**Hand-over after the visit: indoor camera drone**

The customer films inside buildings and close to people. Their own pilots fly the craft and their own technicians mend it between takes. They want a small quadcopter with guarded propellers, flown through video goggles (a "cinewhoop"), at 200 a year.

Given equipment:
- Propellers: 45 mm, three blades, pressed on a 1.5 mm shaft.
- Camera: 16 g, about 25 mm long and 20 mm high, 20 mm between its side faces. Each side has two M2 threads 16 mm apart. Its cable is 130 mm long.
- Video transmitter: 33.5 x 33.5 x 13 mm, 16 g, 8 W, with four M2 threads underneath on a 25.5 mm square.
- Two video antennas: 50 mm long, 2.1 g, on soft 3.2 mm stems.
- Battery: two cells, 7.4 V, 580 to 680 mAh, up to 36 g, 16 x 12.7 mm in section, with an XT30 lead.
- A 2.4 GHz handset.

Needs:
- At most 125 x 125 mm over the guards. Over everything, 160 mm wide and 65 mm high.
- 75 g without the battery.
- 3.2 N of lift at full throttle, and two minutes' hover on the smallest battery.
- Camera angle set by hand, from level to 20 degrees up.
- At hover, no more than a tenth of the rotor vibration may reach the camera.
- A 50 N head-on knock on the rim of one guard, or 20 N on it from below, must leave no lasting bend.
- Guards, propellers, motors, landing parts and camera mounts must be replaceable with hand tools and no soldering.
- Propellers stop if the control signal is lost. Unplugging the battery makes the craft dead.
- Dry use only, indoors and out.

## Design

**What the knocks and the hover ask**

I expect to miss the 75 g, so I size for 86 g plus the 36 g pack: 122 g, or 1.2 N. Each rotor then carries 0.3 N in hover and 0.8 N at full throttle. A 50 N knock decelerates the craft at 50/0.122 = 410 m/s². The camera then pulls on its mounts with about 7 N, and the pack with 15 N.

**Propellers below, camera and pack above**

The motors could stand on the frame with the propellers on top. But with axes 58 mm apart the blade tips pass only 13 mm from each other, and the camera is 20 mm wide. I hang the motors under a top plate instead. The blades run at guard height, and the deck above is free for camera and pack.

The video unit sits low in the middle, turned 45 degrees so that its flat faces look at the rotors. A rotor axis is 41.0 mm from the centre. Less 22.5 mm of blade and 16.75 mm of unit, that leaves 1.8 mm. Unturned, its corners would stand in the blades' path. Bringing the axes to 55 mm apart would also make them touch, so 58 mm stays. The guard comes out 111.6 mm square.

From the floor up, the stack is skid, four 9 mm legs, guard, three 11.5 mm standoffs and top plate. A fourth standoff at the front would run through the camera, so the nose of the top plate is a cantilever.

**A guard with 2 mm round the blades**

Each ring has a 49 mm bore and is 2.3 mm wide and 2 mm thick. It covers about 265 degrees and is open towards the middle, where the video unit stands. Taken as a closed ring, 50 N gives a moment of 0.318 x 50 x 25.65 = 408 N mm. On a section modulus of 1.76 mm³ that is 232 MPa. Phenolic laminate would break. Aluminium 7075-T6 yields near 500 MPa.

With only 1 mm round the blades, a ring would probably brush them from about 36 N head-on, before it yields, and a chip could hit someone. On that ring 50 N closes the gap by 50/36 = 1.4 mm. This one is 4% wider, which makes it 1.6 mm (1.04³ = 1.12), so the gap is 2 mm.

Carbon laminate, without channels, would save about 6 g over the two upper plates and spring back from harder crashes. The workshop I have doesn't cut it, so top plate and guard are anodised 7075. The skid carries only the video unit between the legs, and phenolic is enough there: at 410 m/s² each of the unit's screws pulls 1.6 N, 17.6 mm from a leg, which gives at most 21 MPa of some 100.

At 200 a year all three plates are routed from 2 mm sheet, with no dedicated tooling. This asks for inside corners that a small cutter can reach. Channels 1.4 mm deep under the top plate take out about 2 g.

**Rotors**

Moving 0.8 N through a 45 mm disc takes 11.6 W ideally, or about 23 W at half efficiency. The bought 1003 motor, 14,800 rpm/V, gives 0.645 mN m per ampere. At 7 A and 50,000 rpm that is 4.5 mN m x 5,236 rad/s = 23.6 W. That is under 3% above a guess, so it isn't shown to suffice. Hover takes about 2.7 A against 4 A steady. The propeller is driven directly, and the shaft runs in two 1.5 x 4 x 2 mm ball bearings. Dry use lets the motors stay open, so the air cools them.

**A camera on soft arches**

Stiff brackets would pass the vibration on. Each side of the camera hangs from a boss under a 1.1 mm TPU arch, which I estimate at 3 N/mm. Two of them under 16.5 g give 96 Hz. Hover is 30,000 rpm, or 500 Hz, so about 4% gets through.

One M2 screw a side clamps the tilt. In the head-on knock the camera's weight acts up to 8 mm below the pivot: 7 N x 8 mm = 56 N mm. At a friction of 0.3 on both faces of each boss, that needs about 30 N of clamping per screw. A lug on the top plate stops the camera at 2 degrees down. A polyethylene cap on the front guard screw stops it at 25 degrees up, and keeps it off the steel in a hard landing.

**A pack that slides into a hoop**

A strap would have to be undone at every change of pack. A TPU hoop takes it crosswise, stretched by a shoe and a rib that stand 1.5 and 0.5 mm into the pack's section. I estimate 14 N to slide it. The XT30 is potted into the hoop's rear block, so plugging and unplugging don't pull on the solder joints. Cheeks and hoop are moulded lying on their sides, with their windows open in the mould's direction.

**Antennas**

Upright, the antennas would make the craft 67 mm high. Laid flat they would span 158 mm and catch on everything. At 45 degrees they reach 58.5 mm high and 141 mm across. Their holders are printed in PA12, and the soft stems take the bumps.

**Board and leads**

One board carries flight controller and four motor drivers. It hangs on silicone grommets 4 mm under the top plate. Motor leads are taped under the rails and end in plugs. A six-wire harness joins the board to the video unit. The battery leads go down through the rear left window and are soldered to the board. The spare camera cable lies coiled on the video unit's fins, under tape.

**Building it and taking it apart**

The lower half is built first: skid, video unit, legs, guard, standoffs, antennas. The top plate is fitted out separately with hoop, cheeks, motors and board. It then goes on with three screws, followed by the harness plug, the camera and the propellers.

To change a guard, the technician takes off the rear left propeller, the harness plug, the camera and the three deck screws. The front propellers are turned so that no blade lies under an antenna holder, and the deck lifts off. The antenna holders slide off, the standoffs unscrew, and the front guard screw comes out once its cap is pulled off. The board's screws are locked by jam nuts, so its nylon nuts come off without anyone holding the heads, one of which lies under the hoop.

**Check against the brief**

- Size over guards: met, 111.6 mm square of 125.
- Size over everything: met, 141 mm wide of 160 and 58.5 mm high of 65.
- 75 g: missed. Bought parts are 60 g, top plate 9, guard 7, and the rest about 10, which makes 86 g. Carbon plates would still leave about 80 g. The buyer must say whether 86 g will do; if not, carbon plates have to be bought in and the last 5 g found in the given camera or transmitter.
- 3.2 N of lift: missed in level flight. The sum of all four rotors at full throttle is to be tested, with almost no margin in motor power. It would be 2.7 times the flying weight. Held level, the craft gets only 1.6/0.57 = 2.8 N, as the front rotors run out first, so weight has to move back or the motors grow.
- Two minutes' hover: to be tested. Four motors at 2.7 A and the video unit at 1.1 A make at most 12 A, and 80% of 580 mAh then lasts 2.3 minutes.
- Camera angle: met, 2 degrees down to 25 up, for level to 20. Whether the screws hold it in a knock is to be tested.
- Vibration: to be tested, estimated at 4%. The camera's sides also touch the solid front feet of the cheeks, and rubbing there could pass on more. If it does, the feet must be set back.
- Knocks: to be tested with the propellers on, to see that they stay clear. I expect no lasting bend below about 106 N head-on or 35 N from below.
- Repair without soldering: met for the parts listed. A new flight board needs its battery leads soldered.
- Signal loss: to be tested on every craft. Unplugging the pack isolates it: met.
- Dry use: met. Nothing is sealed.
- Given equipment: the mountings follow the given sizes, but a safe hold on the battery is missed, as told below. The receiver still has to be matched to the handset's protocol, which isn't given.

Weak spots, open where a change or question is named:
- A crash beyond the limits bends the aluminium for good.
- From about 62 N head-on (50 x 2/1.6) the ring probably still brushes the blades, and a chip could hit someone. The buyer must say whether such knocks are likely near people; if so, the gap must grow.
- The camera pulls the balance about 4 mm forward, so the front rotors carry some 57%. Weight must move back, or the motors grow.
- At 25 degrees up the camera's hood is only 1.1 mm behind the guard's front line, and can touch the wall too. A higher cap must stop it just past 20 degrees, about 2 mm behind, and a knock test must show whether that is enough.
- The upper tilt stop is light, and a firm push gets past it. It must be made stiffer.
- The small motor plugs run above their steady rating. Plugs rated for 4 A must replace them.
- The pack must go in slanted, past an antenna.

**A pack too loose near people**

A 50 N knock from the side could just start the pack sliding, and it could fall on someone. A rubber loop from the hoop over each end of the pack must hold it, at the price of a slower change. The pack's length isn't given, so the loops' length and pull have to be worked out on the customer's own packs, with hooks on the hoop that keep them clear of the antennas and the XT30. Their hold then has to be tested.

The model below doesn't have the loops yet, and can't be released without them, the changes named above and the buyer's answers on weight and harder knocks.

design.py (build123d, millimetres) builds the pieces and their assembly, and ends with product, the parts list, where each made piece names the folder of its shop programs. Its other words: bodies: what moves as one, the first standing still; joins: how the copies of a body hold; joints: a tree, each at 0 in the pose drawn; holds_by: the pair that keeps a setting, or hand, or load; stops: copies that meet at the end of a range; cables: drawn only; order: each copy with the way it comes from, and how far; show: about six seconds of the product at work; in_place: wound, tied or threaded where it sits; carries: the load of its use; yearly: how many are made in a year; spec: the ratings, loads, sizes and flows of such a product; drives: what moves each axis; tools: tool points with their payload; balances: it walks, flies, swims or balances. Part 1 of 2:

FILE: design.py
"""FPV cinewhoop: a 45 mm pusher quadcopter with three routed plates. The nose points to -x."""
import math

from build123d import *


# ---- Layout
MOTOR_XY = 29  # rotor axes from both centre lines
PLATE_T = 2
HEAD_D, HEAD_H = 3.5, 1.2  # M2 button head; the craft stands on these
LEG_D, LEG_L = 4, 9
POST_D, POST_L = 3.5, 11.5
POST_X = 35.6  # front and rear legs; the side ones stand between the motors
POST_CHAMFER = 0.2
M2, M2_PITCH, M2_CLEAR, M2_PILOT = 2, 0.4, 2.2, 1.6
STACK = 25.5  # standard screw square of flight board and video unit
STACK_TURN = 45
STACK_R = STACK / math.sqrt(2)
SKID_Z = HEAD_H
LEG_Z = SKID_Z + PLATE_T
GUARD_Z = LEG_Z + LEG_L
POST_Z = GUARD_Z + PLATE_T
TOP_Z = POST_Z + POST_L
DECK_Z = TOP_Z + PLATE_T
CORNERS = [(-1, -1), (1, -1), (1, 1), (-1, 1)]  # front left, rear left, rear right, front right
POSTS = [(0, -MOTOR_XY), (0, MOTOR_XY), (POST_X, 0)]
LEGS = [*POSTS, (-POST_X, 0)]  # the camera hangs where a fourth standoff would be
STACK_HOLES = [(-STACK_R, 0), (0, -STACK_R), (STACK_R, 0), (0, STACK_R)]

# ---- Top plate
RAIL_IN, RAIL_OUT = 27.7, 30.9
ARM_W, STRUT_W, TIE_W, SPINE_W, TAIL_W = 4, 2.5, 2, 5, 4.4
PAD_FROM, PAD_APEX, PAD_R, PAD_BLEND = 22.5, 36, 2.6, 6
NOSE_X, HORN_IN, HORN_OUT = -39.3, 10.3, 16
BAR_FRONT, BAR_REAR = -20.2, -17.3  # cross bar behind the camera
STOP_X, STOP_W = -23.1, 5  # lug on the cross bar, which the camera's back meets at its lowest tilt
BOSS_W, BOSS_END = 2.6, 22  # the tie widens round the side screws of the board
TIE_HOLE_X = 22.5
TIGHT_R, CORNER_R = 0.9, 1.5
EDGE_BREAK = 0.25
MOTOR_PCD, MOTOR_SCREW, MOTOR_HOLE, MOTOR_RELIEF = 6.6, 1.4, 1.5, 3.5  # standard three-screw whoop motor face
# Channels in the underside leave the aluminium plate as stiff as a carbon one, and save a fifth of its mass
CHANNEL_DEPTH, ARM_CHANNEL_END, RAIL_CHANNEL_END = 1.4, 25.6, 23.5
RAIL_MIDDLE, HORN_MIDDLE = (RAIL_IN + RAIL_OUT) / 2, (HORN_IN + HORN_OUT) / 2
RAIL_SOLID = (-12, 4)  # the rails stay solid round the side standoffs, from which the nose hangs
SPINE_CHANNEL, HORN_CHANNEL = (-6.3, 9.4), (-32.3, -27)
CHANNELS = {1.5: [((x, sy * RAIL_MIDDLE), (math.copysign(RAIL_CHANNEL_END, x), sy * RAIL_MIDDLE)) for sy in (-1, 1) for x in RAIL_SOLID],
            2.5: [((-ARM_CHANNEL_END, sy * ARM_CHANNEL_END), (ARM_CHANNEL_END, -sy * ARM_CHANNEL_END)) for sy in (-1, 1)],
            3: [[(x, 0) for x in SPINE_CHANNEL]],
            4: [[(x, sy * HORN_MIDDLE) for x in HORN_CHANNEL] for sy in (-1, 1)]}  # width: centre lines

# ---- Guard
RING_IN, RING_OUT = 24.5, 26.8  # 2 mm round the blades, of which a 50 N knock takes about 1.6
SIDE_WAIST_R, END_WAIST_R = 4.5, 8
BRIDGE = 2.6  # from a leg's axis to the inner edge
BRIDGE_R = 1.5

# ---- Skid
SKID_TIP_W, SKID_ROOT_W = 3.9, 6
SKID_BLEND_R = 9
SKID_WINDOW = 5  # half diagonal of the air window

# ---- Camera and cheeks
PIVOT_X, PIVOT_H = -32, 8.6
CAMERA_TILT, TILT_RANGE = 13, (-2, 25)
CAMERA_W, CAMERA_H, CAMERA_R = 20, 20, 4.5  # standard 20 mm camera
CAMERA_HOLES, CAMERA_THREAD, EAR_R, EAR_L = 16, 3.5, 2.1, 4.5
HOOD_X, FACE_X, SEAM_X, SHOULDER_X, BACK_X = -16.6, -15, -2, 4.5, 8.5
CAMERA_STEP, BACK_W = 0.4, 15.5
SPOT_X, SPOT_Y, SPOT_Z, SPOT_D, CASE_SCREW_D, CASE_SCREW_H = -4.3, 7.4, 0.3, 3.2, 2.2, 0.7  # sunk screws in the top edges of the case
LENS_D, LENS_SINK = 15, 1.6
CHEEK_T, CHEEK_FRONT, CHEEK_REAR = 5.5, -39.2, -20
CHEEK_SIDE_H, CHEEK_H, ARCH_T, CHEEK_BOSS_R = 6.8, 10.9, 1.1, 2.4
CHEEK_WINDOW = [(-37.4, 12, 0), (-37.4, 6.6, 0.4), (-35, 5.6, 1.5), (-34.3, 2, 0.5), (-25, 2, 0.5), (-24.6, 5.4, 1.5), (-22.3, 6.8, 0.5), (-22.3, 12, 0)]
CHEEK_SCREWS_X, CHEEK_SCREW_Y = (-36.9, -22.4), (CAMERA_W + CHEEK_T) / 2
PILOT_DEPTH = 4.6
WASHER_D, WASHER_T = 5, 0.3  # standard ISO 7089 M2
CAP_SCREW_D, CAP_SCREW_H = 3.8, 2  # head of the front leg's upper screw, standard ISO 4762 M2
BUFFER_D, BUFFER_H, BUFFER_R, BUFFER_GRIP = 5, 3.3, 1, 0.08  # polyethylene cap on that head, under the camera

# ---- Battery hoop and plug
HOOP_FRONT, HOOP_REAR, HOOP_H, HOOP_CROWN, HOOP_T, HOOP_R = -8.2, 20.4, 16.5, 0.5, 5, 3
PACK_W, PACK_H, PACK_X, PACK_SILL = 16, 12.7, 2.75, 1.6  # the standard slot of a slim two-cell pack
SLOT_W, SLOT_H, SLOT_LEAD = 16.3, 13.2, 0.5
SLOT_FRONT, SLOT_Z = PACK_X + PACK_W / 2 - SLOT_W, PACK_SILL + SLOT_H / 2
# The pack stretches the hoop by a shoe on the front wall (10 N) and a rib in the roof (2 N), and slides at about 14 N, 40 times its weight.
SHOE_STRETCH, SHOE_L, SHOE_FROM, SHOE_TO, SHOE_BACK, CREST_W = 1.5, 9, 6.5, 12.5, 1, 1.5
ROOF_STRETCH, ROOF_FROM, ROOF_TO = 0.5, -2.5, 2
FOOT_FRONT, FOOT_H = -12.4, 5.4  # boss of the front screw
BLOCK_FRONT, BLOCK_Y = 12, -5
DIMPLE_X, DIMPLE_Z, DIMPLE_D = 15.7, 1.9, 1.8
HOOP_SCREWS_X = (-10.1, 13.2)
XT30_W, XT30_H, XT30_L, XT30_PITCH, XT30_PIN, XT30_CUP = 5.2, 10.2, 10.7, 5, 2, 3  # standard XT30
XT30_AT = (16.1, -1, 10.2)
LEAD_D = 2.3
POTTING = [(BLOCK_Y, 16, 9.9, 6.6, 11), (-7, 16.1, 9.7, 6, 9.6), (-8.8, 16.2, 9.6, 4.8, 7), (-9.8, 16.2, 9.9, 2.6, 3.6)]  # y, x, z, width, height
SEAT_PLAY = 0.3

# ---- Antennas and holders
PRINT_PLAY = 0.3
ANTENNA_X, ANTENNA_LEAN = -4.9, 45
MOUTH_Y, MOUTH_Z = -7, 9.8  # the socket's mouth from the foot of the standoff
SOCKET_D, SOCKET_L, SOCKET_DEPTH = 5.8, 9, 7
RIBS, RIB_D, RIB_BITE, RIB_FROM = 4, 1.2, 0.3, 1.5  # they bite into the stem's soft sheath
PLUG_WAY = 2.4  # square, for the lead's standard U.FL plug
SLEEVE_W, SLEEVE_OUT, LIP_W, LIP_OUT = 6.2, 2.3, 3.9, 3.3
SLEEVE_IN, PRONG_W = 4.1, 1.7
SLEEVE_BORE, SLEEVE_SLIT, SLEEVE_LEAD = 3.4, 0.8, 0.4  # drilled after printing; slit, so that it springs on to the standoff
STEM_D, STEM_L = 3.2, 31.5
COLLAR_L, SKIRT_L, CAP_L = 3, 3.5, 12
SKIRT_D, SEAM_D, CAP_D = 12.4, 13.8, 12.2
FLUTES, FLUTE_D, FLUTE_L = 4, 1.8, 9

# ---- Motor 1003, measured down from its mounting face
BASE_T, BASE_R, LOBE_R, TUBE_D, TUBE_L = 1.7, 3.1, 1.35, 4.9, 6.9
BEARING_D, BEARING_W, RACE_D, SHAFT_D = 4, 2, 2.3, 1.5  # ball bearing 681X
BEARING_TOPS = (0.6, TUBE_L - BEARING_W)
STATOR_D, STATOR_H, STATOR_TOP, TEETH, TOOTH_W, YOKE_R, SHOE_R = 10, 3, 3.4, 9, 1, 3, 4.55
LEAD_RING_R, LEAD_RING_T = 3.3, 0.4
COIL_BUILD, COIL_END, TURNS = 0.52, 1, 2
BELL_D, BELL_WALL, BELL_TOP, BELL_H, SPOKES = 13.5, 0.45, 3.1, 4.1, 6
POLES, AIR_GAP = 12, 0.2
CAP_BOTTOM, CAP_T, PROP_SEAT, SHAFT_END = 8.4, 0.6, 9, 13.8
CLIP_T, CLIP_D, GROOVE_D = 0.25, 2.6, 1.1

# ---- Propeller, 45 mm, measured down from its seat
HUB_D, HUB_H, BLADES = 3.8, 5, 3
# radius; leading edge across and down; trailing edge across and down; thickness
BLADE = [(1.1, 1.0, 1.5, -0.9, 4.2, 0.8), (4, 4.2, 1.0, -1.2, 4.5, 0.7), (8, 6.3, 1.1, -1.5, 4.5, 0.6),
         (14, 4.7, 1.8, -2.1, 4.3, 0.5), (19.5, 1.4, 2.7, -3.2, 4.1, 0.4), (22.1, -2.2, 3.5, -4, 3.9, 0.3)]
PROP_ANGLES = (266, 263, 335, 25)

# ---- Video unit, in its own axes
VIDEO_W, VIDEO_H, VIDEO_R, VIDEO_SHOULDER, VIDEO_LID = 33.5, 13, 4.3, 9.5, 2.6
FIN_FIELD, FIN_PITCH, FIN_GAP, VENT_PITCH, VENT_W = 22.6, 2.3, 1.4, 1.73, 0.8
VIDEO_THREAD = 4.8
COAX_BAY = (5.5, 4.5, 13, 2.4)  # along the face, height, width, opening
COAX_PORTS = (2.5, 7.5)
HARNESS_BAY = (9, 12, 10, 15)  # centre across, rear wall, width, length
CAMERA_BAY = (0, 0.5, 5, 10.6)  # centre across, end wall, width, floor
CAMERA_CABLE_D = 1.6
HANK_Y, HANK_STRAIGHT, HANK_R, HANK_PITCH = 3.5, 3, 4.9, 1.7  # the spare camera cable lies in a flat coil on the fins
STRIP_W, STRIP_T, STRIP_FOOT = 3, 0.1, 1.4  # tape over that coil

# ---- Flight board, in its own axes
BOARD_W, BOARD_T, BOARD_CORNER, BOARD_HOLE = 35, 1, 4.9, 3
TAB_FROM, TAB_TO, TAB_OUT = -1.2, BOARD_W / 2 - BOARD_CORNER, 25.5
LEAD_HOLES, LEAD_HOLE_D = [(6.1, -22.5), (10.3, -22.5)], 1.8  # plus, minus
NUT_AF, NUT_H = 4, 1.6
GROMMET_D, GROMMET_UP, GROMMET_DOWN = 4.4, 2.4, 1.2
BOARD_TOP = TOP_Z - NUT_H - GROMMET_UP
BOARD_Z = BOARD_TOP - BOARD_T
# A connector: ways, pitch, width, depth, height. It lies on its board with the mouth to -y.
MOTOR_CONNECTOR = (3, 1.25, 5.5, 4.2, 3.4)  # standard 1.25 mm motor plug, PicoBlade 53261-0371
SOLDER_TABS = (8.9, 2.2, 0.3)  # width over both hold-down tabs of its socket, depth, height
SH4, SH6 = (4, 1, 6, 4.25, 2.9), (6, 1, 8, 4.25, 2.9)  # standard JST SH
SOCKET_WALL, PLUG_OUT, PLUG_GRIP = 0.5, 1.8, 0.02
MOTOR_ALONG, MOTOR_OUT, SIGNAL_OUT = 5.95, 15.5, 14.75
MOTOR_SOCKETS = [(-MOTOR_OUT, -MOTOR_ALONG, -90), (-MOTOR_ALONG, -MOTOR_OUT, 0), (MOTOR_OUT, MOTOR_ALONG, 90), (MOTOR_ALONG, MOTOR_OUT, 180)]  # x, y, turn; on top
VIDEO_SOCKET, RADIO_SOCKET, USB_SOCKET = (-4.5, -SIGNAL_OUT, 0), (SIGNAL_OUT, MOTOR_ALONG, 90), (MOTOR_ALONG, SIGNAL_OUT, 180)  # underneath, facing out

# ---- Receiver and tape
RADIO_AT, RADIO_W, RADIO_T, AERIAL_W, AERIAL_H = (28.3, 3.5), 10, 1.7, 2.8, 3.3
TAPE_W, TAPE_T, TAPE_Y = 4, 0.25, (18.9, 15)  # on the front and on the rear rail
WIRE_D = 0.8  # motor wire, 28 AWG

UP = (Align.CENTER, Align.CENTER, Align.MIN)
DOWN = (Align.CENTER, Align.CENTER, Align.MAX)


def outline(corners):
    """A face through corners (x, y, radius)."""
    with BuildSketch(mode=Mode.PRIVATE) as shape:
        with BuildLine():
            Polyline(*[corner[:2] for corner in corners], close=True)
        make_face()
        for x, y, radius in corners:
            if radius:
                fillet(shape.vertices().sort_by_distance((x, y, 0))[0], radius)
    face = shape.sketch.face()
    return face if face.normal_at().Z > 0 else -face


def flipped(corners, sx, sy):
    return [(sx * x, sy * y, radius) for x, y, radius in corners]


def motor_place(sx, sy):
    """A motor's mounting face, with one screw on the diagonal, outward."""
    return Location((sx * MOTOR_XY, sy * MOTOR_XY, TOP_Z), (0, 0, math.degrees(math.atan2(sy, sx))))


MOTOR_SCREWS = [motor_place(*corner) * Rot(0, 0, 120 * k) * Pos(MOTOR_PCD / 2, 0, PLATE_T) for corner in CORNERS for k in range(3)]
CHEEK_SCREWS, HOOP_SCREWS = [(x, side * CHEEK_SCREW_Y) for side in (-1, 1) for x in CHEEK_SCREWS_X], [(x, 0) for x in HOOP_SCREWS_X]
TOP_HOLES = {MOTOR_HOLE: [*[(place.position.X, place.position.Y) for place in MOTOR_SCREWS], (TIE_HOLE_X, 0)],
             M2_CLEAR: [*POSTS, *STACK_HOLES, *CHEEK_SCREWS, *HOOP_SCREWS],
             MOTOR_RELIEF: [(sx * MOTOR_XY, sy * MOTOR_XY) for sx, sy in CORNERS]}
GUARD_HOLES = {M2_CLEAR: LEGS}
SKID_HOLES = {M2_CLEAR: [*LEGS, *STACK_HOLES]}


def drill(holes):
    for diameter, places in holes.items():
        with Locations(*[(x, y, PLATE_T) for x, y in places]):
            Hole(diameter / 2)


# ======== Plates
def top_plate_profile():
    arm, strut, spine = ARM_W / math.sqrt(2), STRUT_W / math.sqrt(2), SPINE_W / 2  # arm, strut: a diagonal's edges from its middle, along x
    inner, outer = STACK_R - strut, STACK_R + strut
    half = [(STOP_X, STOP_W / 2, TIGHT_R), (BAR_FRONT, STOP_W / 2, CORNER_R), (BAR_FRONT, HORN_IN, CORNER_R),
            (NOSE_X, HORN_IN, CORNER_R), (NOSE_X, HORN_OUT, 2), (-RAIL_OUT, HORN_OUT, TIGHT_R),
            (-RAIL_OUT, PAD_FROM, PAD_BLEND), (-PAD_APEX, PAD_APEX, PAD_R), (-PAD_FROM, RAIL_OUT, PAD_BLEND),
            (PAD_FROM, RAIL_OUT, PAD_BLEND), (PAD_APEX, PAD_APEX, PAD_R), (RAIL_OUT, PAD_FROM, PAD_BLEND),
            (RAIL_OUT, TAIL_W / 2, 2), (POST_X + TAIL_W / 2, TAIL_W / 2, 2)]
    side = [(TIE_W / 2, RAIL_IN, TIGHT_R), (RAIL_IN - arm, RAIL_IN, CORNER_R), ((outer - arm) / 2, (outer + arm) / 2, CORNER_R),
            (BOSS_W, outer - BOSS_W, 2), (TIE_W / 2, BOSS_END, 3)]
    middle = [(0, arm, TIGHT_R), ((inner - arm) / 2, (inner + arm) / 2, TIGHT_R), (0, inner, 2.5), ((arm - inner) / 2, (inner + arm) / 2, TIGHT_R)]
    front = [(BAR_REAR, spine, CORNER_R), (-spine - arm, spine, TIGHT_R), (BAR_REAR, -BAR_REAR - arm, TIGHT_R)]
    horn = [(-RAIL_IN, HORN_OUT, TIGHT_R), (-HORN_OUT - arm, HORN_OUT, TIGHT_R), (-RAIL_IN, RAIL_IN - arm, CORNER_R)]
    rear = [(RAIL_IN, spine, 2.5), (spine + arm, spine, TIGHT_R), (RAIL_IN, RAIL_IN - arm, CORNER_R)]
    with BuildSketch() as profile:
        add(outline(half + flipped(half, 1, -1)[::-1]))
        for window in (side, flipped(side, -1, 1), middle, front, horn, rear):
            for sy in (-1, 1):
                add(outline(flipped(window, 1, sy)), mode=Mode.SUBTRACT)
    return profile.sketch


def make_top_plate():
    with BuildPart() as plate:
        extrude(top_plate_profile(), amount=PLATE_T)
        chamfer(plate.edges().group_by(Axis.Z)[-1], EDGE_BREAK)
        drill(TOP_HOLES)
        with BuildSketch():
            for width, lines in CHANNELS.items():
                for start, end in lines:
                    SlotCenterPoint((Vector(start) + Vector(end)) / 2, end, width)
        extrude(amount=CHANNEL_DEPTH, mode=Mode.SUBTRACT)
    return plate.part


def guard_profile():
    def waist(radius):
        """How far out a blend of this radius between two rings has its centre, and how far out it meets a ring."""
        rise = math.sqrt((RING_OUT + radius) ** 2 - MOTOR_XY ** 2)
        share = radius / (RING_OUT + radius)
        return MOTOR_XY + rise, MOTOR_XY + rise * (1 - share)

    side_y, side_reach = waist(SIDE_WAIST_R)
    end_x, end_reach = waist(END_WAIST_R)
    with BuildSketch() as profile:
        with GridLocations(2 * MOTOR_XY, 2 * MOTOR_XY, 2, 2):
            Circle(RING_OUT)
        Rectangle(2 * MOTOR_XY, 2 * side_reach)
        Rectangle(2 * end_reach, 2 * MOTOR_XY)
        with Locations((0, side_y), (0, -side_y)):
            Circle(SIDE_WAIST_R, mode=Mode.SUBTRACT)
        with Locations((end_x, 0), (-end_x, 0)):
            Circle(END_WAIST_R, mode=Mode.SUBTRACT)
        with GridLocations(2 * MOTOR_XY, 2 * MOTOR_XY, 2, 2):
            Circle(RING_IN, mode=Mode.SUBTRACT)
        Rectangle(2 * (POST_X - BRIDGE), 2 * (MOTOR_XY - BRIDGE), mode=Mode.SUBTRACT)
        fillet(profile.face().inner_wires()[0].vertices().filter_by(lambda v: min(abs(abs(v.X) - POST_X + BRIDGE), abs(abs(v.Y) - MOTOR_XY + BRIDGE)) < 0.01), BRIDGE_R)
    return profile.sketch


def make_guard():
    with BuildPart() as guard:
        extrude(guard_profile(), amount=PLATE_T)
        drill(GUARD_HOLES)
    return guard.part


def skid_profile():
    tip, root = SKID_TIP_W / 2, SKID_ROOT_W / 2
    quarter = [(POST_X + tip, tip, tip - 0.1), (STACK_R, root, 10), (root, root, SKID_BLEND_R), (tip, MOTOR_XY + tip, tip - 0.1)]
    half = quarter + flipped(quarter, -1, 1)[::-1]
    with BuildSketch() as profile:
        add(outline(half + flipped(half, 1, -1)[::-1]))
        RectangleRounded(SKID_WINDOW * math.sqrt(2), SKID_WINDOW * math.sqrt(2), CORNER_R, rotation=STACK_TURN, mode=Mode.SUBTRACT)
    return profile.sketch


def make_skid():
    with BuildPart() as skid:
        extrude(skid_profile(), amount=PLATE_T)
        drill(SKID_HOLES)
    return skid.part


# ======== Turned posts, tapped M2 right through
def post(diameter, length):
    with BuildPart() as part:
        Cylinder(diameter / 2, length, align=UP)
        chamfer(part.edges().filter_by(GeomType.CIRCLE), POST_CHAMFER)
        Hole(M2 / 2)
    return part.part


def make_leg():
    return post(LEG_D, LEG_L)


def make_standoff():
    return post(POST_D, POST_L)


# ======== Camera cheeks, battery hoop and antenna holders
def make_camera_cheek():
    """The camera hangs on the boss under the soft arch: 3 N/mm a cheek, so it swings at 96 Hz and gets 4% of the rotors' 500 Hz."""
    middle, length = (CHEEK_FRONT + CHEEK_REAR) / 2, CHEEK_REAR - CHEEK_FRONT
    rise = CHEEK_H - CHEEK_SIDE_H
    arch_r = (length ** 2 / 4 + rise ** 2) / (2 * rise)
    with BuildSketch() as window:
        add(outline(CHEEK_WINDOW))
        with Locations((middle, CHEEK_H - arch_r)):
            Circle(arch_r - ARCH_T, mode=Mode.INTERSECT)
        with Locations((PIVOT_X, PIVOT_H)):
            Circle(CHEEK_BOSS_R, mode=Mode.SUBTRACT)
    with BuildPart() as cheek:
        with BuildSketch(Plane.XZ) as side:
            with Locations((middle, 0)):
                Rectangle(length, 2 * CHEEK_H, align=(Align.CENTER, Align.MIN))
            with Locations((middle, CHEEK_H - arch_r)):
                Circle(arch_r, mode=Mode.INTERSECT)
            fillet(side.vertices().filter_by(lambda v: abs(v.Y - CHEEK_SIDE_H) < 0.01), 2)
            add(window.sketch, mode=Mode.SUBTRACT)
            with Locations((PIVOT_X, PIVOT_H)):
                Circle(M2_CLEAR / 2, mode=Mode.SUBTRACT)
        extrude(amount=CHEEK_T / 2, both=True)
        with BuildSketch():
            with Locations((middle, 0)):
                RectangleRounded(length + 0.02, CHEEK_T + 0.02, 1.2)
        extrude(amount=CHEEK_H + 1, mode=Mode.INTERSECT)
        with Locations(*[(x, 0) for x in CHEEK_SCREWS_X]):
            Cylinder(M2_PILOT / 2, PILOT_DEPTH, align=UP, mode=Mode.SUBTRACT)
    return cheek.part


def plug_seat():
    """The room for the XT30 plug in the hoop's rear block"""
    plug_x, plug_y, plug_z = XT30_AT
    with BuildPart(mode=Mode.PRIVATE) as seat:
        with BuildSketch(Plane.XZ.offset(-plug_y)):
            with Locations((plug_x, plug_z)):
                RectangleRounded(XT30_W + SEAT_PLAY, XT30_H + SEAT_PLAY, 0.6)
        extrude(amount=-HOOP_T)
    return seat.part


def head_pocket():
    """The room for the head of the board's rear screw, under the hoop"""
    with BuildPart(mode=Mode.PRIVATE) as pocket:
        with Locations((STACK_R + 0.5, 0)):
            Box(HEAD_D + 1.5, HEAD_D + 0.2, HEAD_H + 0.3, align=UP)
    return pocket.part


def make_battery_hoop():
    """The pack goes in crosswise, slanted 7 degrees to the rear until its tail is past the antenna. Its lead plugs into the rear block from the right."""
    plug_x, _, plug_z = XT30_AT
    shoe_crest, roof, rib_crest = PACK_X - PACK_W / 2 + SHOE_STRETCH, PACK_SILL + SLOT_H, PACK_SILL + PACK_H - ROOF_STRETCH
    seat, pocket = plug_seat(), head_pocket()
    with BuildSketch() as side:
        with BuildLine():
            Polyline((HOOP_FRONT, HOOP_H), (HOOP_FRONT, 0), (HOOP_REAR, 0), (HOOP_REAR, HOOP_H))
            SagittaArc((HOOP_FRONT, HOOP_H), (HOOP_REAR, HOOP_H), HOOP_CROWN)
        make_face()
        fillet(side.vertices().group_by(Axis.Y)[-1], HOOP_R)
    with BuildPart() as hoop:
        with BuildSketch(Plane.XZ):
            add(side.sketch)
            add(outline([(FOOT_FRONT, 0, 0), (0, 0, 0), (0, FOOT_H, 0), (FOOT_FRONT, FOOT_H, 1)]))
            with Locations((SLOT_FRONT + SLOT_W / 2, SLOT_Z)):
                RectangleRounded(SLOT_W, SLOT_H, CORNER_R, mode=Mode.SUBTRACT)
        extrude(amount=HOOP_T / 2, both=True)
        chamfer([edge for face in hoop.faces().filter_by(Axis.Y) for edge in face.inner_wires()[0].edges()], SLOT_LEAD)
        with BuildSketch(Plane.XY.offset(SHOE_FROM)):
            with BuildLine():
                Polyline((SLOT_FRONT - SHOE_BACK, 0), (SLOT_FRONT - SHOE_BACK, SHOE_L / 2), (SLOT_FRONT, SHOE_L / 2), (shoe_crest, CREST_W / 2), (shoe_crest, 0))
                mirror(about=Plane.XZ)
            make_face()
        extrude(amount=SHOE_TO - SHOE_FROM, dir=(0, 0, 1))
        with BuildSketch(Plane.YZ.offset(ROOF_FROM)):
            with Locations((0, rib_crest)):
                Polygon((CREST_W / 2, 0), (HOOP_T / 2, roof - rib_crest), (HOOP_T / 2, roof - rib_crest + SLOT_LEAD),
                        (-HOOP_T / 2, roof - rib_crest + SLOT_LEAD), (-HOOP_T / 2, roof - rib_crest), (-CREST_W / 2, 0), align=None)
        extrude(amount=ROOF_TO - ROOF_FROM)
        with BuildSketch(Plane.XZ):
            add(side.sketch)
            with Locations((BLOCK_FRONT, 0)):
                Rectangle(HOOP_H, 2 * HOOP_H, align=(Align.MIN, Align.MIN), mode=Mode.INTERSECT)
        extrude(amount=-BLOCK_Y)
        chamfer(hoop.faces().sort_by(Axis.Y)[0].edges().filter_by(lambda e: e.center().Z > 1), 0.6)
        add(seat, mode=Mode.SUBTRACT)
        with BuildSketch(Plane.XZ):  # way for the leads
            with Locations((plug_x, plug_z)):
                SlotCenterToCenter(XT30_PITCH, XT30_W - 1.2, rotation=90)
        extrude(amount=-BLOCK_Y, mode=Mode.SUBTRACT)
        with Locations(Plane.XZ.offset(-BLOCK_Y) * Pos(DIMPLE_X, DIMPLE_Z)):
            Hole(DIMPLE_D / 2, 1.5)
        with Locations(*[(x, 0) for x in HOOP_SCREWS_X]):
            Cylinder(M2_PILOT / 2, PILOT_DEPTH, align=UP, mode=Mode.SUBTRACT)
        add(pocket, mode=Mode.SUBTRACT)
    return hoop.part


def make_buffer():
    """It keeps the camera off the steel in a hard landing, and meets its underside at the highest tilt."""
    with BuildPart() as buffer:
        Cylinder(BUFFER_D / 2, BUFFER_H, align=UP)
        fillet(buffer.edges().sort_by(Axis.Z)[-1], BUFFER_R)
        Cylinder((CAP_SCREW_D - BUFFER_GRIP) / 2, CAP_SCREW_H, align=UP, mode=Mode.SUBTRACT)
    return buffer.part


SOCKET_MOUTH = Location((ANTENNA_X, MOUTH_Y, MOUTH_Z), (ANTENNA_LEAN, 0, 0))


def make_antenna_holder_left():
    """A slit sleeve grips the standoff with 25 N mm, against the antenna's 0.7. Its lip and two prongs straddle the rail, and clock it."""
    rail_out, rail_in = MOTOR_XY - RAIL_OUT - PRINT_PLAY / 2, MOTOR_XY - RAIL_IN + PRINT_PLAY / 2
    height = POST_L - PRINT_PLAY  # the standoff alone spaces the plates
    with BuildPart() as holder:
        with BuildSketch():
            with Locations((0, (SLEEVE_IN - SLEEVE_OUT) / 2)):
                RectangleRounded(SLEEVE_W, SLEEVE_IN + SLEEVE_OUT, 0.6)
            add(outline([(-LIP_W / 2, 0, 0), (-LIP_W / 2, -LIP_OUT, 1), (LIP_W / 2, -LIP_OUT, 1), (LIP_W / 2, 0, 0)]))
        extrude(amount=height)
        with BuildSketch(Plane.XY.offset(height)):
            add(outline([(-LIP_W / 2, rail_out, 0), (-LIP_W / 2, -LIP_OUT, 1), (LIP_W / 2, -LIP_OUT, 1), (LIP_W / 2, rail_out, 0)]))
            with Locations(*[(side * (SLEEVE_W - PRONG_W) / 2, (rail_in + SLEEVE_IN) / 2) for side in (-1, 1)]):
                RectangleRounded(PRONG_W, SLEEVE_IN - rail_in, 0.6)
        extrude(amount=PLATE_T + PRINT_PLAY)
        with Locations(SOCKET_MOUTH):
            Cylinder(SOCKET_D / 2, SOCKET_L, align=DOWN)
        with BuildSketch(Plane.YZ.offset(ANTENNA_X)):  # web from the socket down to the guard
            Polygon((MOUTH_Y - 0.5, MOUTH_Z - 2.2), (-2.2, 1.6), (-2.2, 0), (0, 0), (0, MOUTH_Z - 1), (MOUTH_Y + 2.6, MOUTH_Z + 1), align=None)
        extrude(amount=-ANTENNA_X - LIP_W / 2 + 0.3)
        with Locations(SOCKET_MOUTH):
            Cylinder((STEM_D + PRINT_PLAY) / 2, SOCKET_DEPTH, align=DOWN, mode=Mode.SUBTRACT)
        with Locations(SOCKET_MOUTH * Pos(0, 0, -RIB_FROM)):
            with PolarLocations(STEM_D / 2 - RIB_BITE + RIB_D / 2, RIBS):
                Cylinder(RIB_D / 2, SOCKET_DEPTH - RIB_FROM, align=DOWN)
                Cone(RIB_D / 2, 0.1, RIB_FROM - 0.3, align=UP)
        with Locations(SOCKET_MOUTH * Pos(0, 0, -SOCKET_DEPTH)):
            Box(PLUG_WAY, PLUG_WAY, SOCKET_L + 3 - SOCKET_DEPTH, align=DOWN, mode=Mode.SUBTRACT)
        Cylinder(SLEEVE_BORE / 2, height, align=UP, mode=Mode.SUBTRACT)
        Cone(SLEEVE_BORE / 2 + SLEEVE_LEAD, SLEEVE_BORE / 2, SLEEVE_LEAD, align=UP, mode=Mode.SUBTRACT)
        Box(SLEEVE_SLIT, SLEEVE_IN, height, align=(Align.CENTER, Align.MIN, Align.MIN), mode=Mode.SUBTRACT)
    return holder.part


def make_antenna_holder_right():
    with BuildPart() as holder:
        add(mirror(make_antenna_holder_left(), Plane.XZ, mode=Mode.PRIVATE))
    return holder.part


# ======== Flight board
def board_profile():
    edge, flat = BOARD_W / 2, BOARD_W / 2 - BOARD_CORNER
    return outline([(-edge, -flat, 2), (-flat, -edge, 2), (TAB_FROM, -edge, 1), (TAB_FROM, -TAB_OUT, 1.5), (TAB_TO, -TAB_OUT, 1.5), (TAB_TO, -edge, 2),
                    (edge, -flat, 2), (edge, flat, 2), (flat, edge, 2), (-flat, edge, 2), (-edge, flat, 2)])


def make_flight_board():
    with BuildPart() as board:
        extrude(board_profile(), amount=BOARD_T)
        with GridLocations(STACK, STACK, 2, 2):
            Hole(BOARD_HOLE / 2)
        with Locations(*LEAD_HOLES):
            Hole(LEAD_HOLE_D / 2)
    return board.part


# ======== Motor, bought as a unit
def make_motor_base():
    with BuildPart() as base:
        with BuildSketch() as face:
            Circle(BASE_R)
            with PolarLocations(MOTOR_PCD / 2, 3):
                Circle(LOBE_R)
            fillet(face.vertices().filter_by(lambda v: abs(math.hypot(v.X, v.Y) - BASE_R) < 0.01), 1.5)
        extrude(amount=-BASE_T)
        Cylinder(TUBE_D / 2, TUBE_L, align=DOWN)
        CounterBoreHole(BEARING_D / 2 - 0.4, BEARING_D / 2, BEARING_TOPS[0] + BEARING_W)
        with Locations((0, 0, -BEARING_TOPS[1])):
            Cylinder(BEARING_D / 2, BEARING_W, align=DOWN, mode=Mode.SUBTRACT)
        with PolarLocations(MOTOR_PCD / 2, 3):
            Hole(MOTOR_SCREW / 2)
    return base.part


def make_motor_stator():
    """Nine laminated teeth, and the ring that carries the leads' joints."""
    with BuildPart() as stator:
        with BuildSketch(Plane.XY.offset(-STATOR_TOP)):
            Circle(STATOR_D / 2)
            Circle(SHOE_R, mode=Mode.SUBTRACT)
            with PolarLocations(SHOE_R, TEETH, 180 / TEETH):
                Rectangle(2, 0.8, mode=Mode.SUBTRACT)
            with PolarLocations((YOKE_R + SHOE_R) / 2, TEETH):
                Rectangle(SHOE_R - YOKE_R + 0.3, TOOTH_W)
            Circle(YOKE_R)
        extrude(amount=-STATOR_H)
        with Locations((0, 0, -BASE_T - 0.2)):
            Cylinder(LEAD_RING_R, LEAD_RING_T, align=DOWN)
            Cylinder(TUBE_D / 2 + 0.2, STATOR_TOP - BASE_T, align=DOWN)
        Hole(TUBE_D / 2)
    return stator.part


def make_motor_winding():
    pitch, inner = (SHOE_R - YOKE_R - 0.3) / TURNS, YOKE_R + 0.05
    width, height = TOOTH_W + 2 * COIL_BUILD, STATOR_H + 2 * COIL_END
    with BuildPart() as coil:
        with BuildSketch(Plane.YZ.offset(inner)):
            SlotOverall(height - 0.3, width - 0.3, rotation=90)
        extrude(amount=TURNS * pitch)
        with BuildSketch(*[Plane.YZ.offset(inner + k * pitch) for k in range(TURNS)]):
            SlotOverall(height, width, rotation=90)
        extrude(amount=pitch - 0.1)
        Box(STATOR_D, TOOTH_W + 0.02, STATOR_H + 0.02, mode=Mode.SUBTRACT)
    with BuildPart() as winding:
        with Locations((0, 0, -STATOR_TOP - STATOR_H / 2)):
            with PolarLocations(0, TEETH):
                add(coil.part)
        with BuildSketch(Plane.XY.offset(-STATOR_TOP + 0.2)):  # the wires from coil to coil
            Circle(inner + 0.2)
            Circle(inner - 0.2, mode=Mode.SUBTRACT)
        extrude(amount=0.3)
    return winding.part


def make_bearing_outer():
    with BuildPart() as ring:
        Cylinder(BEARING_D / 2, BEARING_W, align=DOWN)
        Hole(RACE_D / 2 + 0.05)
    return ring.part


def make_bearing_inner():
    with BuildPart() as ring:
        Cylinder(RACE_D / 2, BEARING_W, align=DOWN)
        Hole(SHAFT_D / 2)
    return ring.part


def make_motor_bell():
    with BuildPart() as bell:
        with BuildSketch(Plane.XY.offset(-BELL_TOP)):
            Circle(BELL_D / 2)
            Circle(BELL_D / 2 - BELL_WALL, mode=Mode.SUBTRACT)
        extrude(amount=-BELL_H - 0.5)
        with Locations((0, 0, -BELL_TOP - BELL_H)):
            with PolarLocations(BELL_D / 2, SPOKES, 180 / SPOKES):
                Box(3, 5, 1, align=DOWN, mode=Mode.SUBTRACT)
    return bell.part


def make_motor_cap():
    """Six spokes from the bell to the shaft; the air between them cools the coils."""
    rim, top = BELL_D / 2 - BELL_WALL, -STATOR_TOP - STATOR_H
    with BuildPart() as cap:
        with BuildSketch(Plane.XZ):
            Polygon((SHAFT_D / 2, -TUBE_L), (SHAFT_D / 2, -PROP_SEAT), (HUB_D / 2, -PROP_SEAT), (HUB_D / 2, -CAP_BOTTOM), (rim - 0.8, -CAP_BOTTOM),
                    (rim, 0.6 - CAP_BOTTOM), (rim, top), (rim - 0.8, top), (rim - 0.8, 1 - CAP_BOTTOM), (rim - 1.2, CAP_T - CAP_BOTTOM),
                    (RACE_D / 2, CAP_T - CAP_BOTTOM), (RACE_D / 2, -TUBE_L), align=None)
        revolve(axis=Axis.Z)
        with BuildSketch(Plane.XY.offset(-BELL_TOP - BELL_H)):
            with PolarLocations(0, SPOKES):
                add(outline([(2.2, -0.5, 0.3), (rim - 0.3, -1.9, 0.5), (rim - 0.3, 1.9, 0.5), (2.2, 0.5, 0.3)]))
        extrude(amount=-2, mode=Mode.SUBTRACT)
    return cap.part


def make_motor_magnet():
    inner = STATOR_D / 2 + AIR_GAP
    with BuildPart() as magnet:
        with BuildSketch(Plane.XZ):
            with Locations((inner, -STATOR_TOP - STATOR_H)):
                Rectangle(BELL_D / 2 - BELL_WALL - inner, STATOR_H + 0.2, align=(Align.MIN, Align.MIN))
        revolve(axis=Axis.Z, revolution_arc=0.85 * 360 / POLES)
    return magnet.part


def make_motor_shaft():
    with BuildPart() as shaft:
        Cylinder(SHAFT_D / 2, SHAFT_END, align=DOWN)
        chamfer(shaft.edges().filter_by(GeomType.CIRCLE), 0.15)
        with BuildSketch(Plane.XY.offset(-BEARING_TOPS[0])):
            Circle(SHAFT_D)
            Circle(GROOVE_D / 2, mode=Mode.SUBTRACT)
        extrude(amount=CLIP_T, mode=Mode.SUBTRACT)
    return shaft.part


def make_motor_clip():
    with BuildPart() as clip:
        with BuildSketch(Plane.XY.offset(0.02 - BEARING_TOPS[0])):
            Circle(CLIP_D / 2)
            Circle(GROOVE_D / 2, mode=Mode.SUBTRACT)
            Rectangle(CLIP_D, 0.8, align=(Align.MIN, Align.CENTER), mode=Mode.SUBTRACT)
        extrude(amount=CLIP_T - 0.04)
    return clip.part


def propeller(hand):
    """hand 1 lifts when it turns anticlockwise, seen from above."""
    with BuildPart() as blade:
        for radius, lead_y, lead_down, trail_y, trail_down, thick in BLADE:
            lead, trail = Vector(hand * lead_y, -lead_down), Vector(hand * trail_y, -trail_down)
            chord = lead - trail
            lift = Vector(-chord.Y, chord.X).normalized() * hand
            crest, camber = trail + chord * 0.6, 0.05 * chord.length
            with BuildSketch(Plane.YZ.offset(radius)):
                with BuildLine():
                    Spline(lead + lift * 0.08, crest + lift * (camber + thick / 2), trail + lift * 0.06)
                    Line(trail + lift * 0.06, trail - lift * 0.06)
                    Spline(trail - lift * 0.06, crest + lift * (camber - thick / 2), lead - lift * 0.08)
                    Line(lead - lift * 0.08, lead + lift * 0.08)
                make_face()
        loft()
    with BuildPart() as prop:
        Cylinder(HUB_D / 2, HUB_H, align=DOWN)
        chamfer(prop.edges().sort_by(Axis.Z)[0], 0.3)
        with PolarLocations(0, BLADES):
            add(blade.part)
        Hole((SHAFT_D - 0.01) / 2)  # a press fit on the standard 1.5 mm shaft
    return prop.part


def make_propeller_cw():
    return propeller(-1)


def make_propeller_ccw():
    return propeller(1)


# ======== Camera, video unit, antennas and receiver, all bought
def camera_section(x):
    return Plane.YZ.offset(x) * Pos(0, -CAMERA_HOLES / 2)


def make_camera():
    """Its origin lies between the upper side holes; the lens looks along -x."""
    with BuildPart() as camera:
        with BuildSketch(camera_section(HOOD_X)):
            RectangleRounded(CAMERA_W, CAMERA_H, CAMERA_R)
        extrude(amount=SEAM_X - HOOD_X)
        for x, width in ((SEAM_X, CAMERA_W - CAMERA_STEP), (SHOULDER_X, CAMERA_W - 2 * CAMERA_STEP), (BACK_X, BACK_W)):
            with BuildSketch(camera_section(x)):
                RectangleRounded(width, CAMERA_H - CAMERA_STEP, CAMERA_R)
        loft(ruled=True)
        fillet(camera.edges().group_by(Axis.X)[-1], 1.2)
        with BuildSketch(Plane.XZ):  # the hood is cut back at the sides, which leaves a lip above and below
            with Locations((HOOD_X, -CAMERA_HOLES / 2)):
                add(outline([(-1, -9.2, 0), (FACE_X - HOOD_X, -7.2, 2), (FACE_X - HOOD_X, 7.2, 2), (-1, 9.2, 0)]))
        extrude(amount=CAMERA_W, both=True, mode=Mode.SUBTRACT)
        with BuildSketch(camera_section(HOOD_X)):
            RectangleRounded(CAMERA_W - 2, CAMERA_H - 2, CAMERA_R - 1)
        extrude(amount=FACE_X - HOOD_X + LENS_SINK, mode=Mode.SUBTRACT)
        with BuildSketch(camera_section(SEAM_X)):  # seam between the two halves of the case
            Rectangle(CAMERA_W + 1, CAMERA_H + 1)
            RectangleRounded(CAMERA_W - 2 * CAMERA_STEP, CAMERA_H - 2 * CAMERA_STEP, CAMERA_R, mode=Mode.SUBTRACT)
        extrude(amount=-0.2, mode=Mode.SUBTRACT)
        with Locations(*[(SPOT_X, side * SPOT_Y, SPOT_Z) for side in (-1, 1)]):
            Cylinder(SPOT_D / 2, CAMERA_R, align=UP, mode=Mode.SUBTRACT)
            Cylinder(CASE_SCREW_D / 2, CASE_SCREW_H, align=UP)
            with Locations((0, 0, CASE_SCREW_H)):
                Box(1.2, 0.3, CASE_SCREW_H, mode=Mode.SUBTRACT)
                Box(0.3, 1.2, CASE_SCREW_H, mode=Mode.SUBTRACT)
        with Locations(*[Location((0, side * CAMERA_W / 2, z), (-90 * side, 0, 0)) for side in (-1, 1) for z in (0, -CAMERA_HOLES)]):
            Cylinder(EAR_R, EAR_L, align=DOWN)
            Hole(M2 / 2, CAMERA_THREAD)
    return camera.part


def make_camera_lens():
    with BuildPart() as lens:
        with BuildSketch():
            with BuildLine():
                Polyline((-0.4, LENS_D / 2), (0, LENS_D / 2), (0, 0), (-LENS_SINK, 0))
                TangentArc((-LENS_SINK, 0), (-0.4, LENS_D / 2), tangent=(0, 1))
            make_face()
        revolve(axis=Axis.X)
    return lens.part


def make_video_unit():
    """The face toward -x has the bind button, that toward -y the antenna ports."""
    edge = VIDEO_W / 2
    bind_face, port_face = Plane.YZ.offset(-edge), Plane.XZ.offset(edge)
    with BuildPart() as unit:
        with BuildSketch():
            RectangleRounded(VIDEO_W, VIDEO_W, VIDEO_R)
        extrude(amount=VIDEO_SHOULDER)
        chamfer(unit.edges().group_by(Axis.Z)[0], 1.4)
        with BuildSketch(Plane.XY.offset(VIDEO_LID)):  # seam of the lid
            Rectangle(VIDEO_W + 1, VIDEO_W + 1)
            RectangleRounded(VIDEO_W - 0.4, VIDEO_W - 0.4, VIDEO_R - 0.2, mode=Mode.SUBTRACT)
        extrude(amount=0.2, mode=Mode.SUBTRACT)
        crown = outline([(-edge, VIDEO_SHOULDER, 0), (edge, VIDEO_SHOULDER, 0), (edge, VIDEO_H - 1.6, 1), (edge - 2.2, VIDEO_H, 1),
                         (2.2 - edge, VIDEO_H, 1), (-edge, VIDEO_H - 1.6, 1)])
        with BuildSketch(Plane.XZ, Plane.YZ):
            add(crown)
        extrude(amount=FIN_FIELD / 2, both=True)
        with Locations((0, 0, VIDEO_SHOULDER + 0.4)):
            with GridLocations(FIN_PITCH, 0, 9, 1):
                Box(FIN_GAP, VIDEO_W + 1, VIDEO_H, align=UP, mode=Mode.SUBTRACT)
        with Locations((0, 0, VIDEO_H - 1.3)):
            with GridLocations(VIDEO_W - 4, FIN_PITCH, 2, 9):
                Box(5, FIN_GAP, VIDEO_H, align=UP, mode=Mode.SUBTRACT)
        with BuildSketch(bind_face, Plane.YZ.offset(edge)):
            with Locations((4.7, 6.1)):
                with GridLocations(VENT_PITCH, 0, 9, 1):
                    SlotOverall(4, VENT_W, rotation=90)
        extrude(amount=1.5, both=True, mode=Mode.SUBTRACT)
        with BuildSketch(bind_face):
            with Locations((0, VIDEO_SHOULDER + 0.8)):  # window of the white connector
                RectangleRounded(10.8, 1.7, 0.5)
            with Locations((-7.2, 5.8)):  # bind button
                Circle(0.8)
            with Locations((-4.6, 5.6)):  # lamp
                Circle(0.4)
        extrude(amount=1.5, mode=Mode.SUBTRACT)
        with BuildSketch(port_face):
            with Locations(*[(k * VENT_PITCH, 7.5) for k in (-6, -5, 0, 1, 2, 3, 4)]):
                SlotOverall(2.2, VENT_W, rotation=90)
            with Locations(COAX_BAY[:2]):
                RectangleRounded(*COAX_BAY[2:], 0.4)
        extrude(amount=-2.5, mode=Mode.SUBTRACT)
        with BuildSketch(Plane.XZ.offset(-edge)):  # standard USB-C socket and card slot
            with Locations((5.5, 6)):
                SlotOverall(8.4, 2.6)
            with Locations((-5.8, 4.5)):
                Rectangle(11.4, 1)
        extrude(amount=4, mode=Mode.SUBTRACT)
        with Locations((HARNESS_BAY[0], HARNESS_BAY[1], VIDEO_SHOULDER)):
            Box(*HARNESS_BAY[2:], VIDEO_H, align=(Align.CENTER, Align.MAX, Align.MIN), mode=Mode.SUBTRACT)
        with Locations((CAMERA_BAY[0], CAMERA_BAY[1], CAMERA_BAY[3])):
            Box(CAMERA_BAY[2], VIDEO_W, VIDEO_H, align=(Align.CENTER, Align.MIN, Align.MIN), mode=Mode.SUBTRACT)
            Box(CAMERA_BAY[2], 4, VIDEO_H - CAMERA_BAY[3], align=(Align.CENTER, Align.MAX, Align.MIN))  # clamp of the camera cable
        with GridLocations(STACK, STACK, 2, 2):
            Cylinder(M2 / 2, VIDEO_THREAD, align=UP, mode=Mode.SUBTRACT)
    return unit.part


def make_video_connector():
    with BuildPart() as strip:
        with BuildSketch(Plane.YZ):
            RectangleRounded(10.2, 1.3, 0.3)
        extrude(amount=-1.2)
    return strip.part


def make_antenna_port():
    with BuildPart() as port:
        with BuildSketch():
            Circle(1.05)
            Rectangle(2, 1.3, align=(Align.MIN, Align.CENTER))
        extrude(amount=1.8)
    return port.part


def make_antenna_stem():
    with BuildPart() as stem:
        Cylinder(STEM_D / 2, STEM_L, align=UP)
    return stem.part


def make_antenna():
    skirt = STEM_L + COLLAR_L
    seam, tip = skirt + SKIRT_L, skirt + SKIRT_L + CAP_L
    with BuildPart() as antenna:
        with BuildSketch(Plane.XZ):
            add(outline([(0, STEM_L, 0), (2.4, STEM_L, 0.4), (3, skirt, 0), (SKIRT_D / 2, skirt, 0.8),
                         (SEAM_D / 2, seam - 0.2, 0), (SEAM_D / 2 - 0.2, seam - 0.1, 0), (SEAM_D / 2, seam, 0), (CAP_D / 2, tip, 0.6), (0, tip, 0)]))
        revolve(axis=Axis.Z)
        with Locations((0, 0, tip)):
            with PolarLocations(CAP_D / 2 + 0.35, FLUTES, 65):
                Cylinder(FLUTE_D / 2, FLUTE_L, rotation=(0, -3.5, 0), align=DOWN, mode=Mode.SUBTRACT)
            with PolarLocations(CAP_D / 2 - 0.3, FLUTES, 65):
                Cylinder(FLUTE_D / 2 - 0.1, 1.6, mode=Mode.SUBTRACT)
    return antenna.part


def make_receiver():
    with BuildPart() as receiver:
        with BuildSketch():
            RectangleRounded(RADIO_W, RADIO_W, 0.8)
        extrude(amount=-RADIO_T)
    return receiver.part


def make_receiver_aerial():
    with BuildPart() as aerial:
        Box(AERIAL_W, AERIAL_W, AERIAL_H, align=DOWN)
        chamfer(aerial.edges().filter_by(Axis.Z), 0.2)
    return aerial.part


# ======== Connectors and leads
def socket(ways, pitch, width, depth, height):
    with BuildPart() as housing:
        Box(width, depth, height, align=UP)
        with Locations((0, -SOCKET_WALL * 2, SOCKET_WALL)):
            Box(width - 2 * SOCKET_WALL, depth, height - 2 * SOCKET_WALL, align=UP, mode=Mode.SUBTRACT)
        with Locations((0, -depth / 2, height)):  # keyway
            Box(pitch, depth, 2.2 * SOCKET_WALL, mode=Mode.SUBTRACT)
    return housing.part

def plug(ways, pitch, width, depth, height):
    with BuildPart() as housing:
        with Locations((0, depth / 2 - 2 * SOCKET_WALL, SOCKET_WALL)):
            Box(width - 2 * SOCKET_WALL + PLUG_GRIP, depth - 2 * SOCKET_WALL + PLUG_OUT, height - 2 * SOCKET_WALL, align=(Align.CENTER, Align.MAX, Align.MIN))
        with Locations((0, -0.1, height - SOCKET_WALL)):  # key
            Box(pitch - 0.1, depth / 2, SOCKET_WALL - 0.1, align=(Align.CENTER, Align.MAX, Align.MIN))
        with Locations((0, -depth / 2 - PLUG_OUT, SOCKET_WALL)):  # grip
            Box(width, 0.8, height - 2 * SOCKET_WALL, align=(Align.CENTER, Align.MIN, Align.MIN))
    return housing.part


def make_motor_socket():
    housing = socket(*MOTOR_CONNECTOR)
    with BuildPart() as part:
        add(housing)
        Box(*SOLDER_TABS, align=UP)
    return part.part


def make_motor_plug():
    return plug(*MOTOR_CONNECTOR)


def make_six_way_socket():
    return socket(*SH6)


def make_six_way_plug():
    return plug(*SH6)


def make_four_way_socket():
    return socket(*SH4)


def make_four_way_plug():
    return plug(*SH4)


def make_battery_plug():
    """XT30, male: the shroud opens to +y, and the solder cups point to -y. Plus is the lower pin, at the square end."""
    with BuildPart() as xt30:
        with BuildSketch(Plane.XZ):
            RectangleRounded(XT30_W, XT30_H, 0.6)
        extrude(amount=-XT30_L)
        with BuildSketch(Plane.XZ.offset(-XT30_L)):
            add(outline([(-2.1, -4.6, 0.3), (2.1, -4.6, 0.3), (2.1, 4.6, 2), (-2.1, 4.6, 2)]))
        extrude(amount=6, mode=Mode.SUBTRACT)
        with BuildSketch(Plane.XZ.offset(XT30_CUP)):
            with GridLocations(0, XT30_PITCH, 1, 2):
                Circle(XT30_PIN / 2)
        extrude(amount=-XT30_CUP - XT30_L + 0.8)
    return xt30.part


BOARD = Location((0, 0, BOARD_Z), (0, 0, STACK_TURN))
VIDEO = Location((0, 0, LEG_Z), (0, 0, STACK_TURN))
CAMERA = Location((PIVOT_X, 0, DECK_Z + PIVOT_H), (0, CAMERA_TILT, 0))
DECK = Pos(0, 0, DECK_Z)


def at(place, *point):
    return (place * Pos(*point)).position


def battery_lead(k):
    """From a solder cup down through the rear window to the board, measured from the deck; 0 is plus."""
    cup = Vector(XT30_AT) + Vector(0, -XT30_CUP, (k - 0.5) * XT30_PITCH)
    way = ([(16.1, -9, 6.3), (17.6, -11.5, 2.5), (19.6, -11.8, -2)], [(17.2, -7.7, 9.3), (19.5, -8.8, 4.8), (22.3, -8.7, -1.5)])[k]
    pad = at(BOARD, *LEAD_HOLES[k], BOARD_T) - DECK.position
    return Edge.make_spline([cup, *map(Vector, way), pad], tangents=[Vector(0, -1, -0.6 * k).normalized(), Vector(0, 0, -1)])


def make_potting():
    """Black resin round the solder cups, which takes the pull of the leads."""
    plug_x, plug_y, plug_z = XT30_AT
    with BuildPart() as potting:
        for y, x, z, wide, high in POTTING:
            with BuildSketch(Plane.XZ.offset(-y)):
                with Locations((x, z)):
                    RectangleRounded(wide, high, 0.45 * wide)
        loft(ruled=True)
        with BuildSketch(Plane.XZ.offset(-plug_y)):
            with Locations((plug_x, plug_z)):
                SlotCenterToCenter(XT30_PITCH, XT30_W - 1.2, rotation=90)
        extrude(amount=plug_y - BLOCK_Y)
        with BuildSketch(Plane.XZ.offset(-plug_y)):
            with Locations((plug_x, plug_z)):
                with GridLocations(0, XT30_PITCH, 1, 2):
                    Circle(XT30_PIN / 2)
        extrude(amount=XT30_CUP + 0.5, mode=Mode.SUBTRACT)
        for lead in map(battery_lead, (0, 1)):
            start, middle, end = (lead @ share for share in (0, 0.2, 0.4))
            arc = Edge.make_three_point_arc(start, middle, end)
            with BuildSketch(Plane(start, z_dir=arc % 0)):
                Circle(LEAD_D / 2 + 0.15)
            sweep(path=arc, mode=Mode.SUBTRACT)
    return potting.part


def make_tape_wrap():
    """Round a rail and the three motor wires under it."""
    half = (RAIL_OUT - RAIL_IN) / 2
    room = [(-half, PLATE_T, 0.2), (half, PLATE_T, 0.2), (half, -WIRE_D - 0.2, 0.5), (-half, -WIRE_D - 0.2, 0.5)]
    with BuildPart() as wrap:
        with BuildSketch(Plane.XZ):
            add(outline(room))
            offset(amount=TAPE_T)
            add(outline(room), mode=Mode.SUBTRACT)
        extrude(amount=TAPE_W / 2, both=True)
    return wrap.part


def make_cable_tape():
    """Over both ends of the camera cable's coil, and stuck to the fins beside and between them."""
    inner = HANK_R - CAMERA_CABLE_D / 2 - 0.2
    front = (inner, inner + 3 * HANK_PITCH + 0.8)
    rear = (-HANK_STRAIGHT - inner - 2.5 * HANK_PITCH - 0.3, -HANK_STRAIGHT - inner - 0.4)
    high = CAMERA_CABLE_D + 0.05
    with BuildPart() as tape:
        with BuildSketch(Plane.YZ):
            with Locations((rear[0] - STRIP_FOOT, 0)):
                Rectangle(front[1] - rear[0] + 2 * STRIP_FOOT, STRIP_T, align=(Align.MIN, Align.MIN))
            for start, end in (front, rear):
                add(outline([(start - STRIP_T, 0, 0), (end + STRIP_T, 0, 0), (end + STRIP_T, high + STRIP_T, 0.8), (start - STRIP_T, high + STRIP_T, 0.8)]))
                add(outline([(start, 0, 0), (end, 0, 0), (end, high, 0.8 - STRIP_T), (start, high, 0.8 - STRIP_T)]), mode=Mode.SUBTRACT)
        extrude(amount=STRIP_W / 2, both=True)
    return tape.part


# ======== Fasteners
def button_screw(length):
    with BuildPart() as screw:
        with BuildSketch(Plane.XZ):
            with BuildLine():
                Polyline((1, HEAD_H), (0, HEAD_H), (0, -length), (M2 / 2 - 0.2, -length), (M2 / 2, 0.2 - length), (M2 / 2, 0), (HEAD_D / 2, 0), (HEAD_D / 2, 0.3))
                RadiusArc((HEAD_D / 2, 0.3), (1, HEAD_H), -1.4)
            make_face()
        revolve(axis=Axis.Z)
        with BuildSketch(Plane.XY.offset(HEAD_H)):
            RegularPolygon(0.65, 6, major_radius=False)
        extrude(amount=-0.9, mode=Mode.SUBTRACT)
    return screw.part


def cross_screw(diameter, length, head_d, head_h):
    with BuildPart() as screw:
        Cylinder(head_d / 2, head_h, align=UP)
        fillet(screw.edges().sort_by(Axis.Z)[-1], head_h / 2)
        Cylinder(diameter / 2, length, align=DOWN)
        chamfer(screw.edges().sort_by(Axis.Z)[0], diameter / 8)
        with BuildSketch(Plane.XY.offset(head_h)):
            Rectangle(0.55 * head_d, 0.14 * head_d)
            Rectangle(0.14 * head_d, 0.55 * head_d)
        extrude(amount=-0.7 * head_h, mode=Mode.SUBTRACT)
    return screw.part


FRAME_SCREW_L, BOARD_SCREW_L, CAMERA_SCREW_L, MOTOR_SCREW_L, PRINT_SCREW_L, STUD_L = 5, 10, 8, 3.5, 6, 8


def make_frame_screw():
    return button_screw(FRAME_SCREW_L)


def make_board_screw():
    return button_screw(BOARD_SCREW_L)


def make_motor_screw():
    return cross_screw(MOTOR_SCREW, MOTOR_SCREW_L, 2.5, 0.7)


def make_print_screw():
    return cross_screw(M2, PRINT_SCREW_L, 3.8, 0.8)


def make_camera_screw():
    return button_screw(CAMERA_SCREW_L)


def make_guard_screw():
    with BuildPart() as screw:
        Cylinder(CAP_SCREW_D / 2, CAP_SCREW_H, align=UP)
        chamfer(screw.edges().sort_by(Axis.Z)[-1], 0.2)
        Cylinder(M2 / 2, FRAME_SCREW_L, align=DOWN)
        chamfer(screw.edges().sort_by(Axis.Z)[0], 0.24)
        with BuildSketch(Plane.XY.offset(CAP_SCREW_H)):
            RegularPolygon(0.75, 6, major_radius=False)
        extrude(amount=-1.1, mode=Mode.SUBTRACT)
    return screw.part


def make_washer():
    with BuildPart() as washer:
        Cylinder(WASHER_D / 2, WASHER_T, align=UP)
        Hole(M2_CLEAR / 2)
    return washer.part


def make_stud():
    with BuildPart() as stud:
        Cylinder(M2 / 2, STUD_L, align=DOWN)
        chamfer(stud.edges().sort_by(Axis.Z)[0], 0.24)
        with BuildSketch():
            RegularPolygon(0.45, 6, major_radius=False)
        extrude(amount=-1.5, mode=Mode.SUBTRACT)
    return stud.part


def make_nut():
    with BuildPart() as nut:
        with BuildSketch():
            RegularPolygon(NUT_AF / 2, 6, major_radius=False)
            Circle(M2 / 2, mode=Mode.SUBTRACT)
        extrude(amount=NUT_H)
    return nut.part


def make_jam_nut():
    with BuildPart() as nut:
        add(make_nut())
        with BuildSketch(Plane.XZ):
            add(outline([(0, 0, 0), (2, 0, 0), (2.4, 0.3, 0), (2.4, NUT_H - 0.3, 0), (2, NUT_H, 0), (0, NUT_H, 0)]))
        revolve(axis=Axis.Z, mode=Mode.INTERSECT)
    return nut.part


def make_grommet():
    with BuildPart() as grommet:
        with BuildSketch(Plane.XZ):
            add(outline([(M2_CLEAR / 2, -GROMMET_DOWN, 0), (GROMMET_D / 2, -GROMMET_DOWN, 0.4), (GROMMET_D / 2, 0, 0), (BOARD_HOLE / 2, 0, 0), (BOARD_HOLE / 2, BOARD_T, 0),
                         (GROMMET_D / 2, BOARD_T, 0), (GROMMET_D / 2, BOARD_T + GROMMET_UP, 0.4), (M2_CLEAR / 2, BOARD_T + GROMMET_UP, 0)]))
        revolve(axis=Axis.Z)
    return grommet.part


# ======== Places
def under_board(x, y, turn):
    return BOARD * Location((x, y, 0), (0, 0, turn)) * Rot(0, 180, 0)


def from_below(x, y, z):
    return Location((x, y, z), (180, 0, 0))


MOTORS = [motor_place(*corner) for corner in CORNERS]
PROPS = [Location((sx * MOTOR_XY, sy * MOTOR_XY, TOP_Z - PROP_SEAT), (0, 0, angle)) for (sx, sy), angle in zip(CORNERS, PROP_ANGLES)]
BEARINGS = [place * Pos(0, 0, -top) for place in MOTORS for top in BEARING_TOPS]
MOTOR_PORTS = [BOARD * Location((x, y, BOARD_T), (0, 0, turn)) for x, y, turn in MOTOR_SOCKETS]
HARNESS_PORTS = [under_board(*VIDEO_SOCKET), VIDEO * Pos(HARNESS_BAY[0], HARNESS_BAY[1] - SH6[3] / 2, VIDEO_SHOULDER)]
RADIO_PORT, USB_PORT = under_board(*RADIO_SOCKET), under_board(*USB_SOCKET)
ANTENNAS = [Location((ANTENNA_X, side * (MOTOR_XY - MOUTH_Y), POST_Z + MOUTH_Z), (-side * ANTENNA_LEAN, 0, 0)) * Pos(0, 0, -SOCKET_DEPTH) for side in (-1, 1)]
ANTENNA_PORTS = [VIDEO * Location((x, 2.5 - VIDEO_W / 2, COAX_BAY[1]), (90, 0, 0)) for x in COAX_PORTS]
HANK = VIDEO * Pos(CAMERA_BAY[0] - HANK_R, HANK_Y, VIDEO_H)
RADIO = Pos(*RADIO_AT, TOP_Z)

if __name__ == "__main__":
    leg, standoff, cheek, antenna, tape = make_leg(), make_standoff(), make_camera_cheek(), make_antenna(), make_tape_wrap()
    base, stator, winding, bell, cap = make_motor_base(), make_motor_stator(), make_motor_winding(), make_motor_bell(), make_motor_cap()
    magnet, shaft, clip, outer_ring, inner_ring = make_motor_magnet(), make_motor_shaft(), make_motor_clip(), make_bearing_outer(), make_bearing_inner()
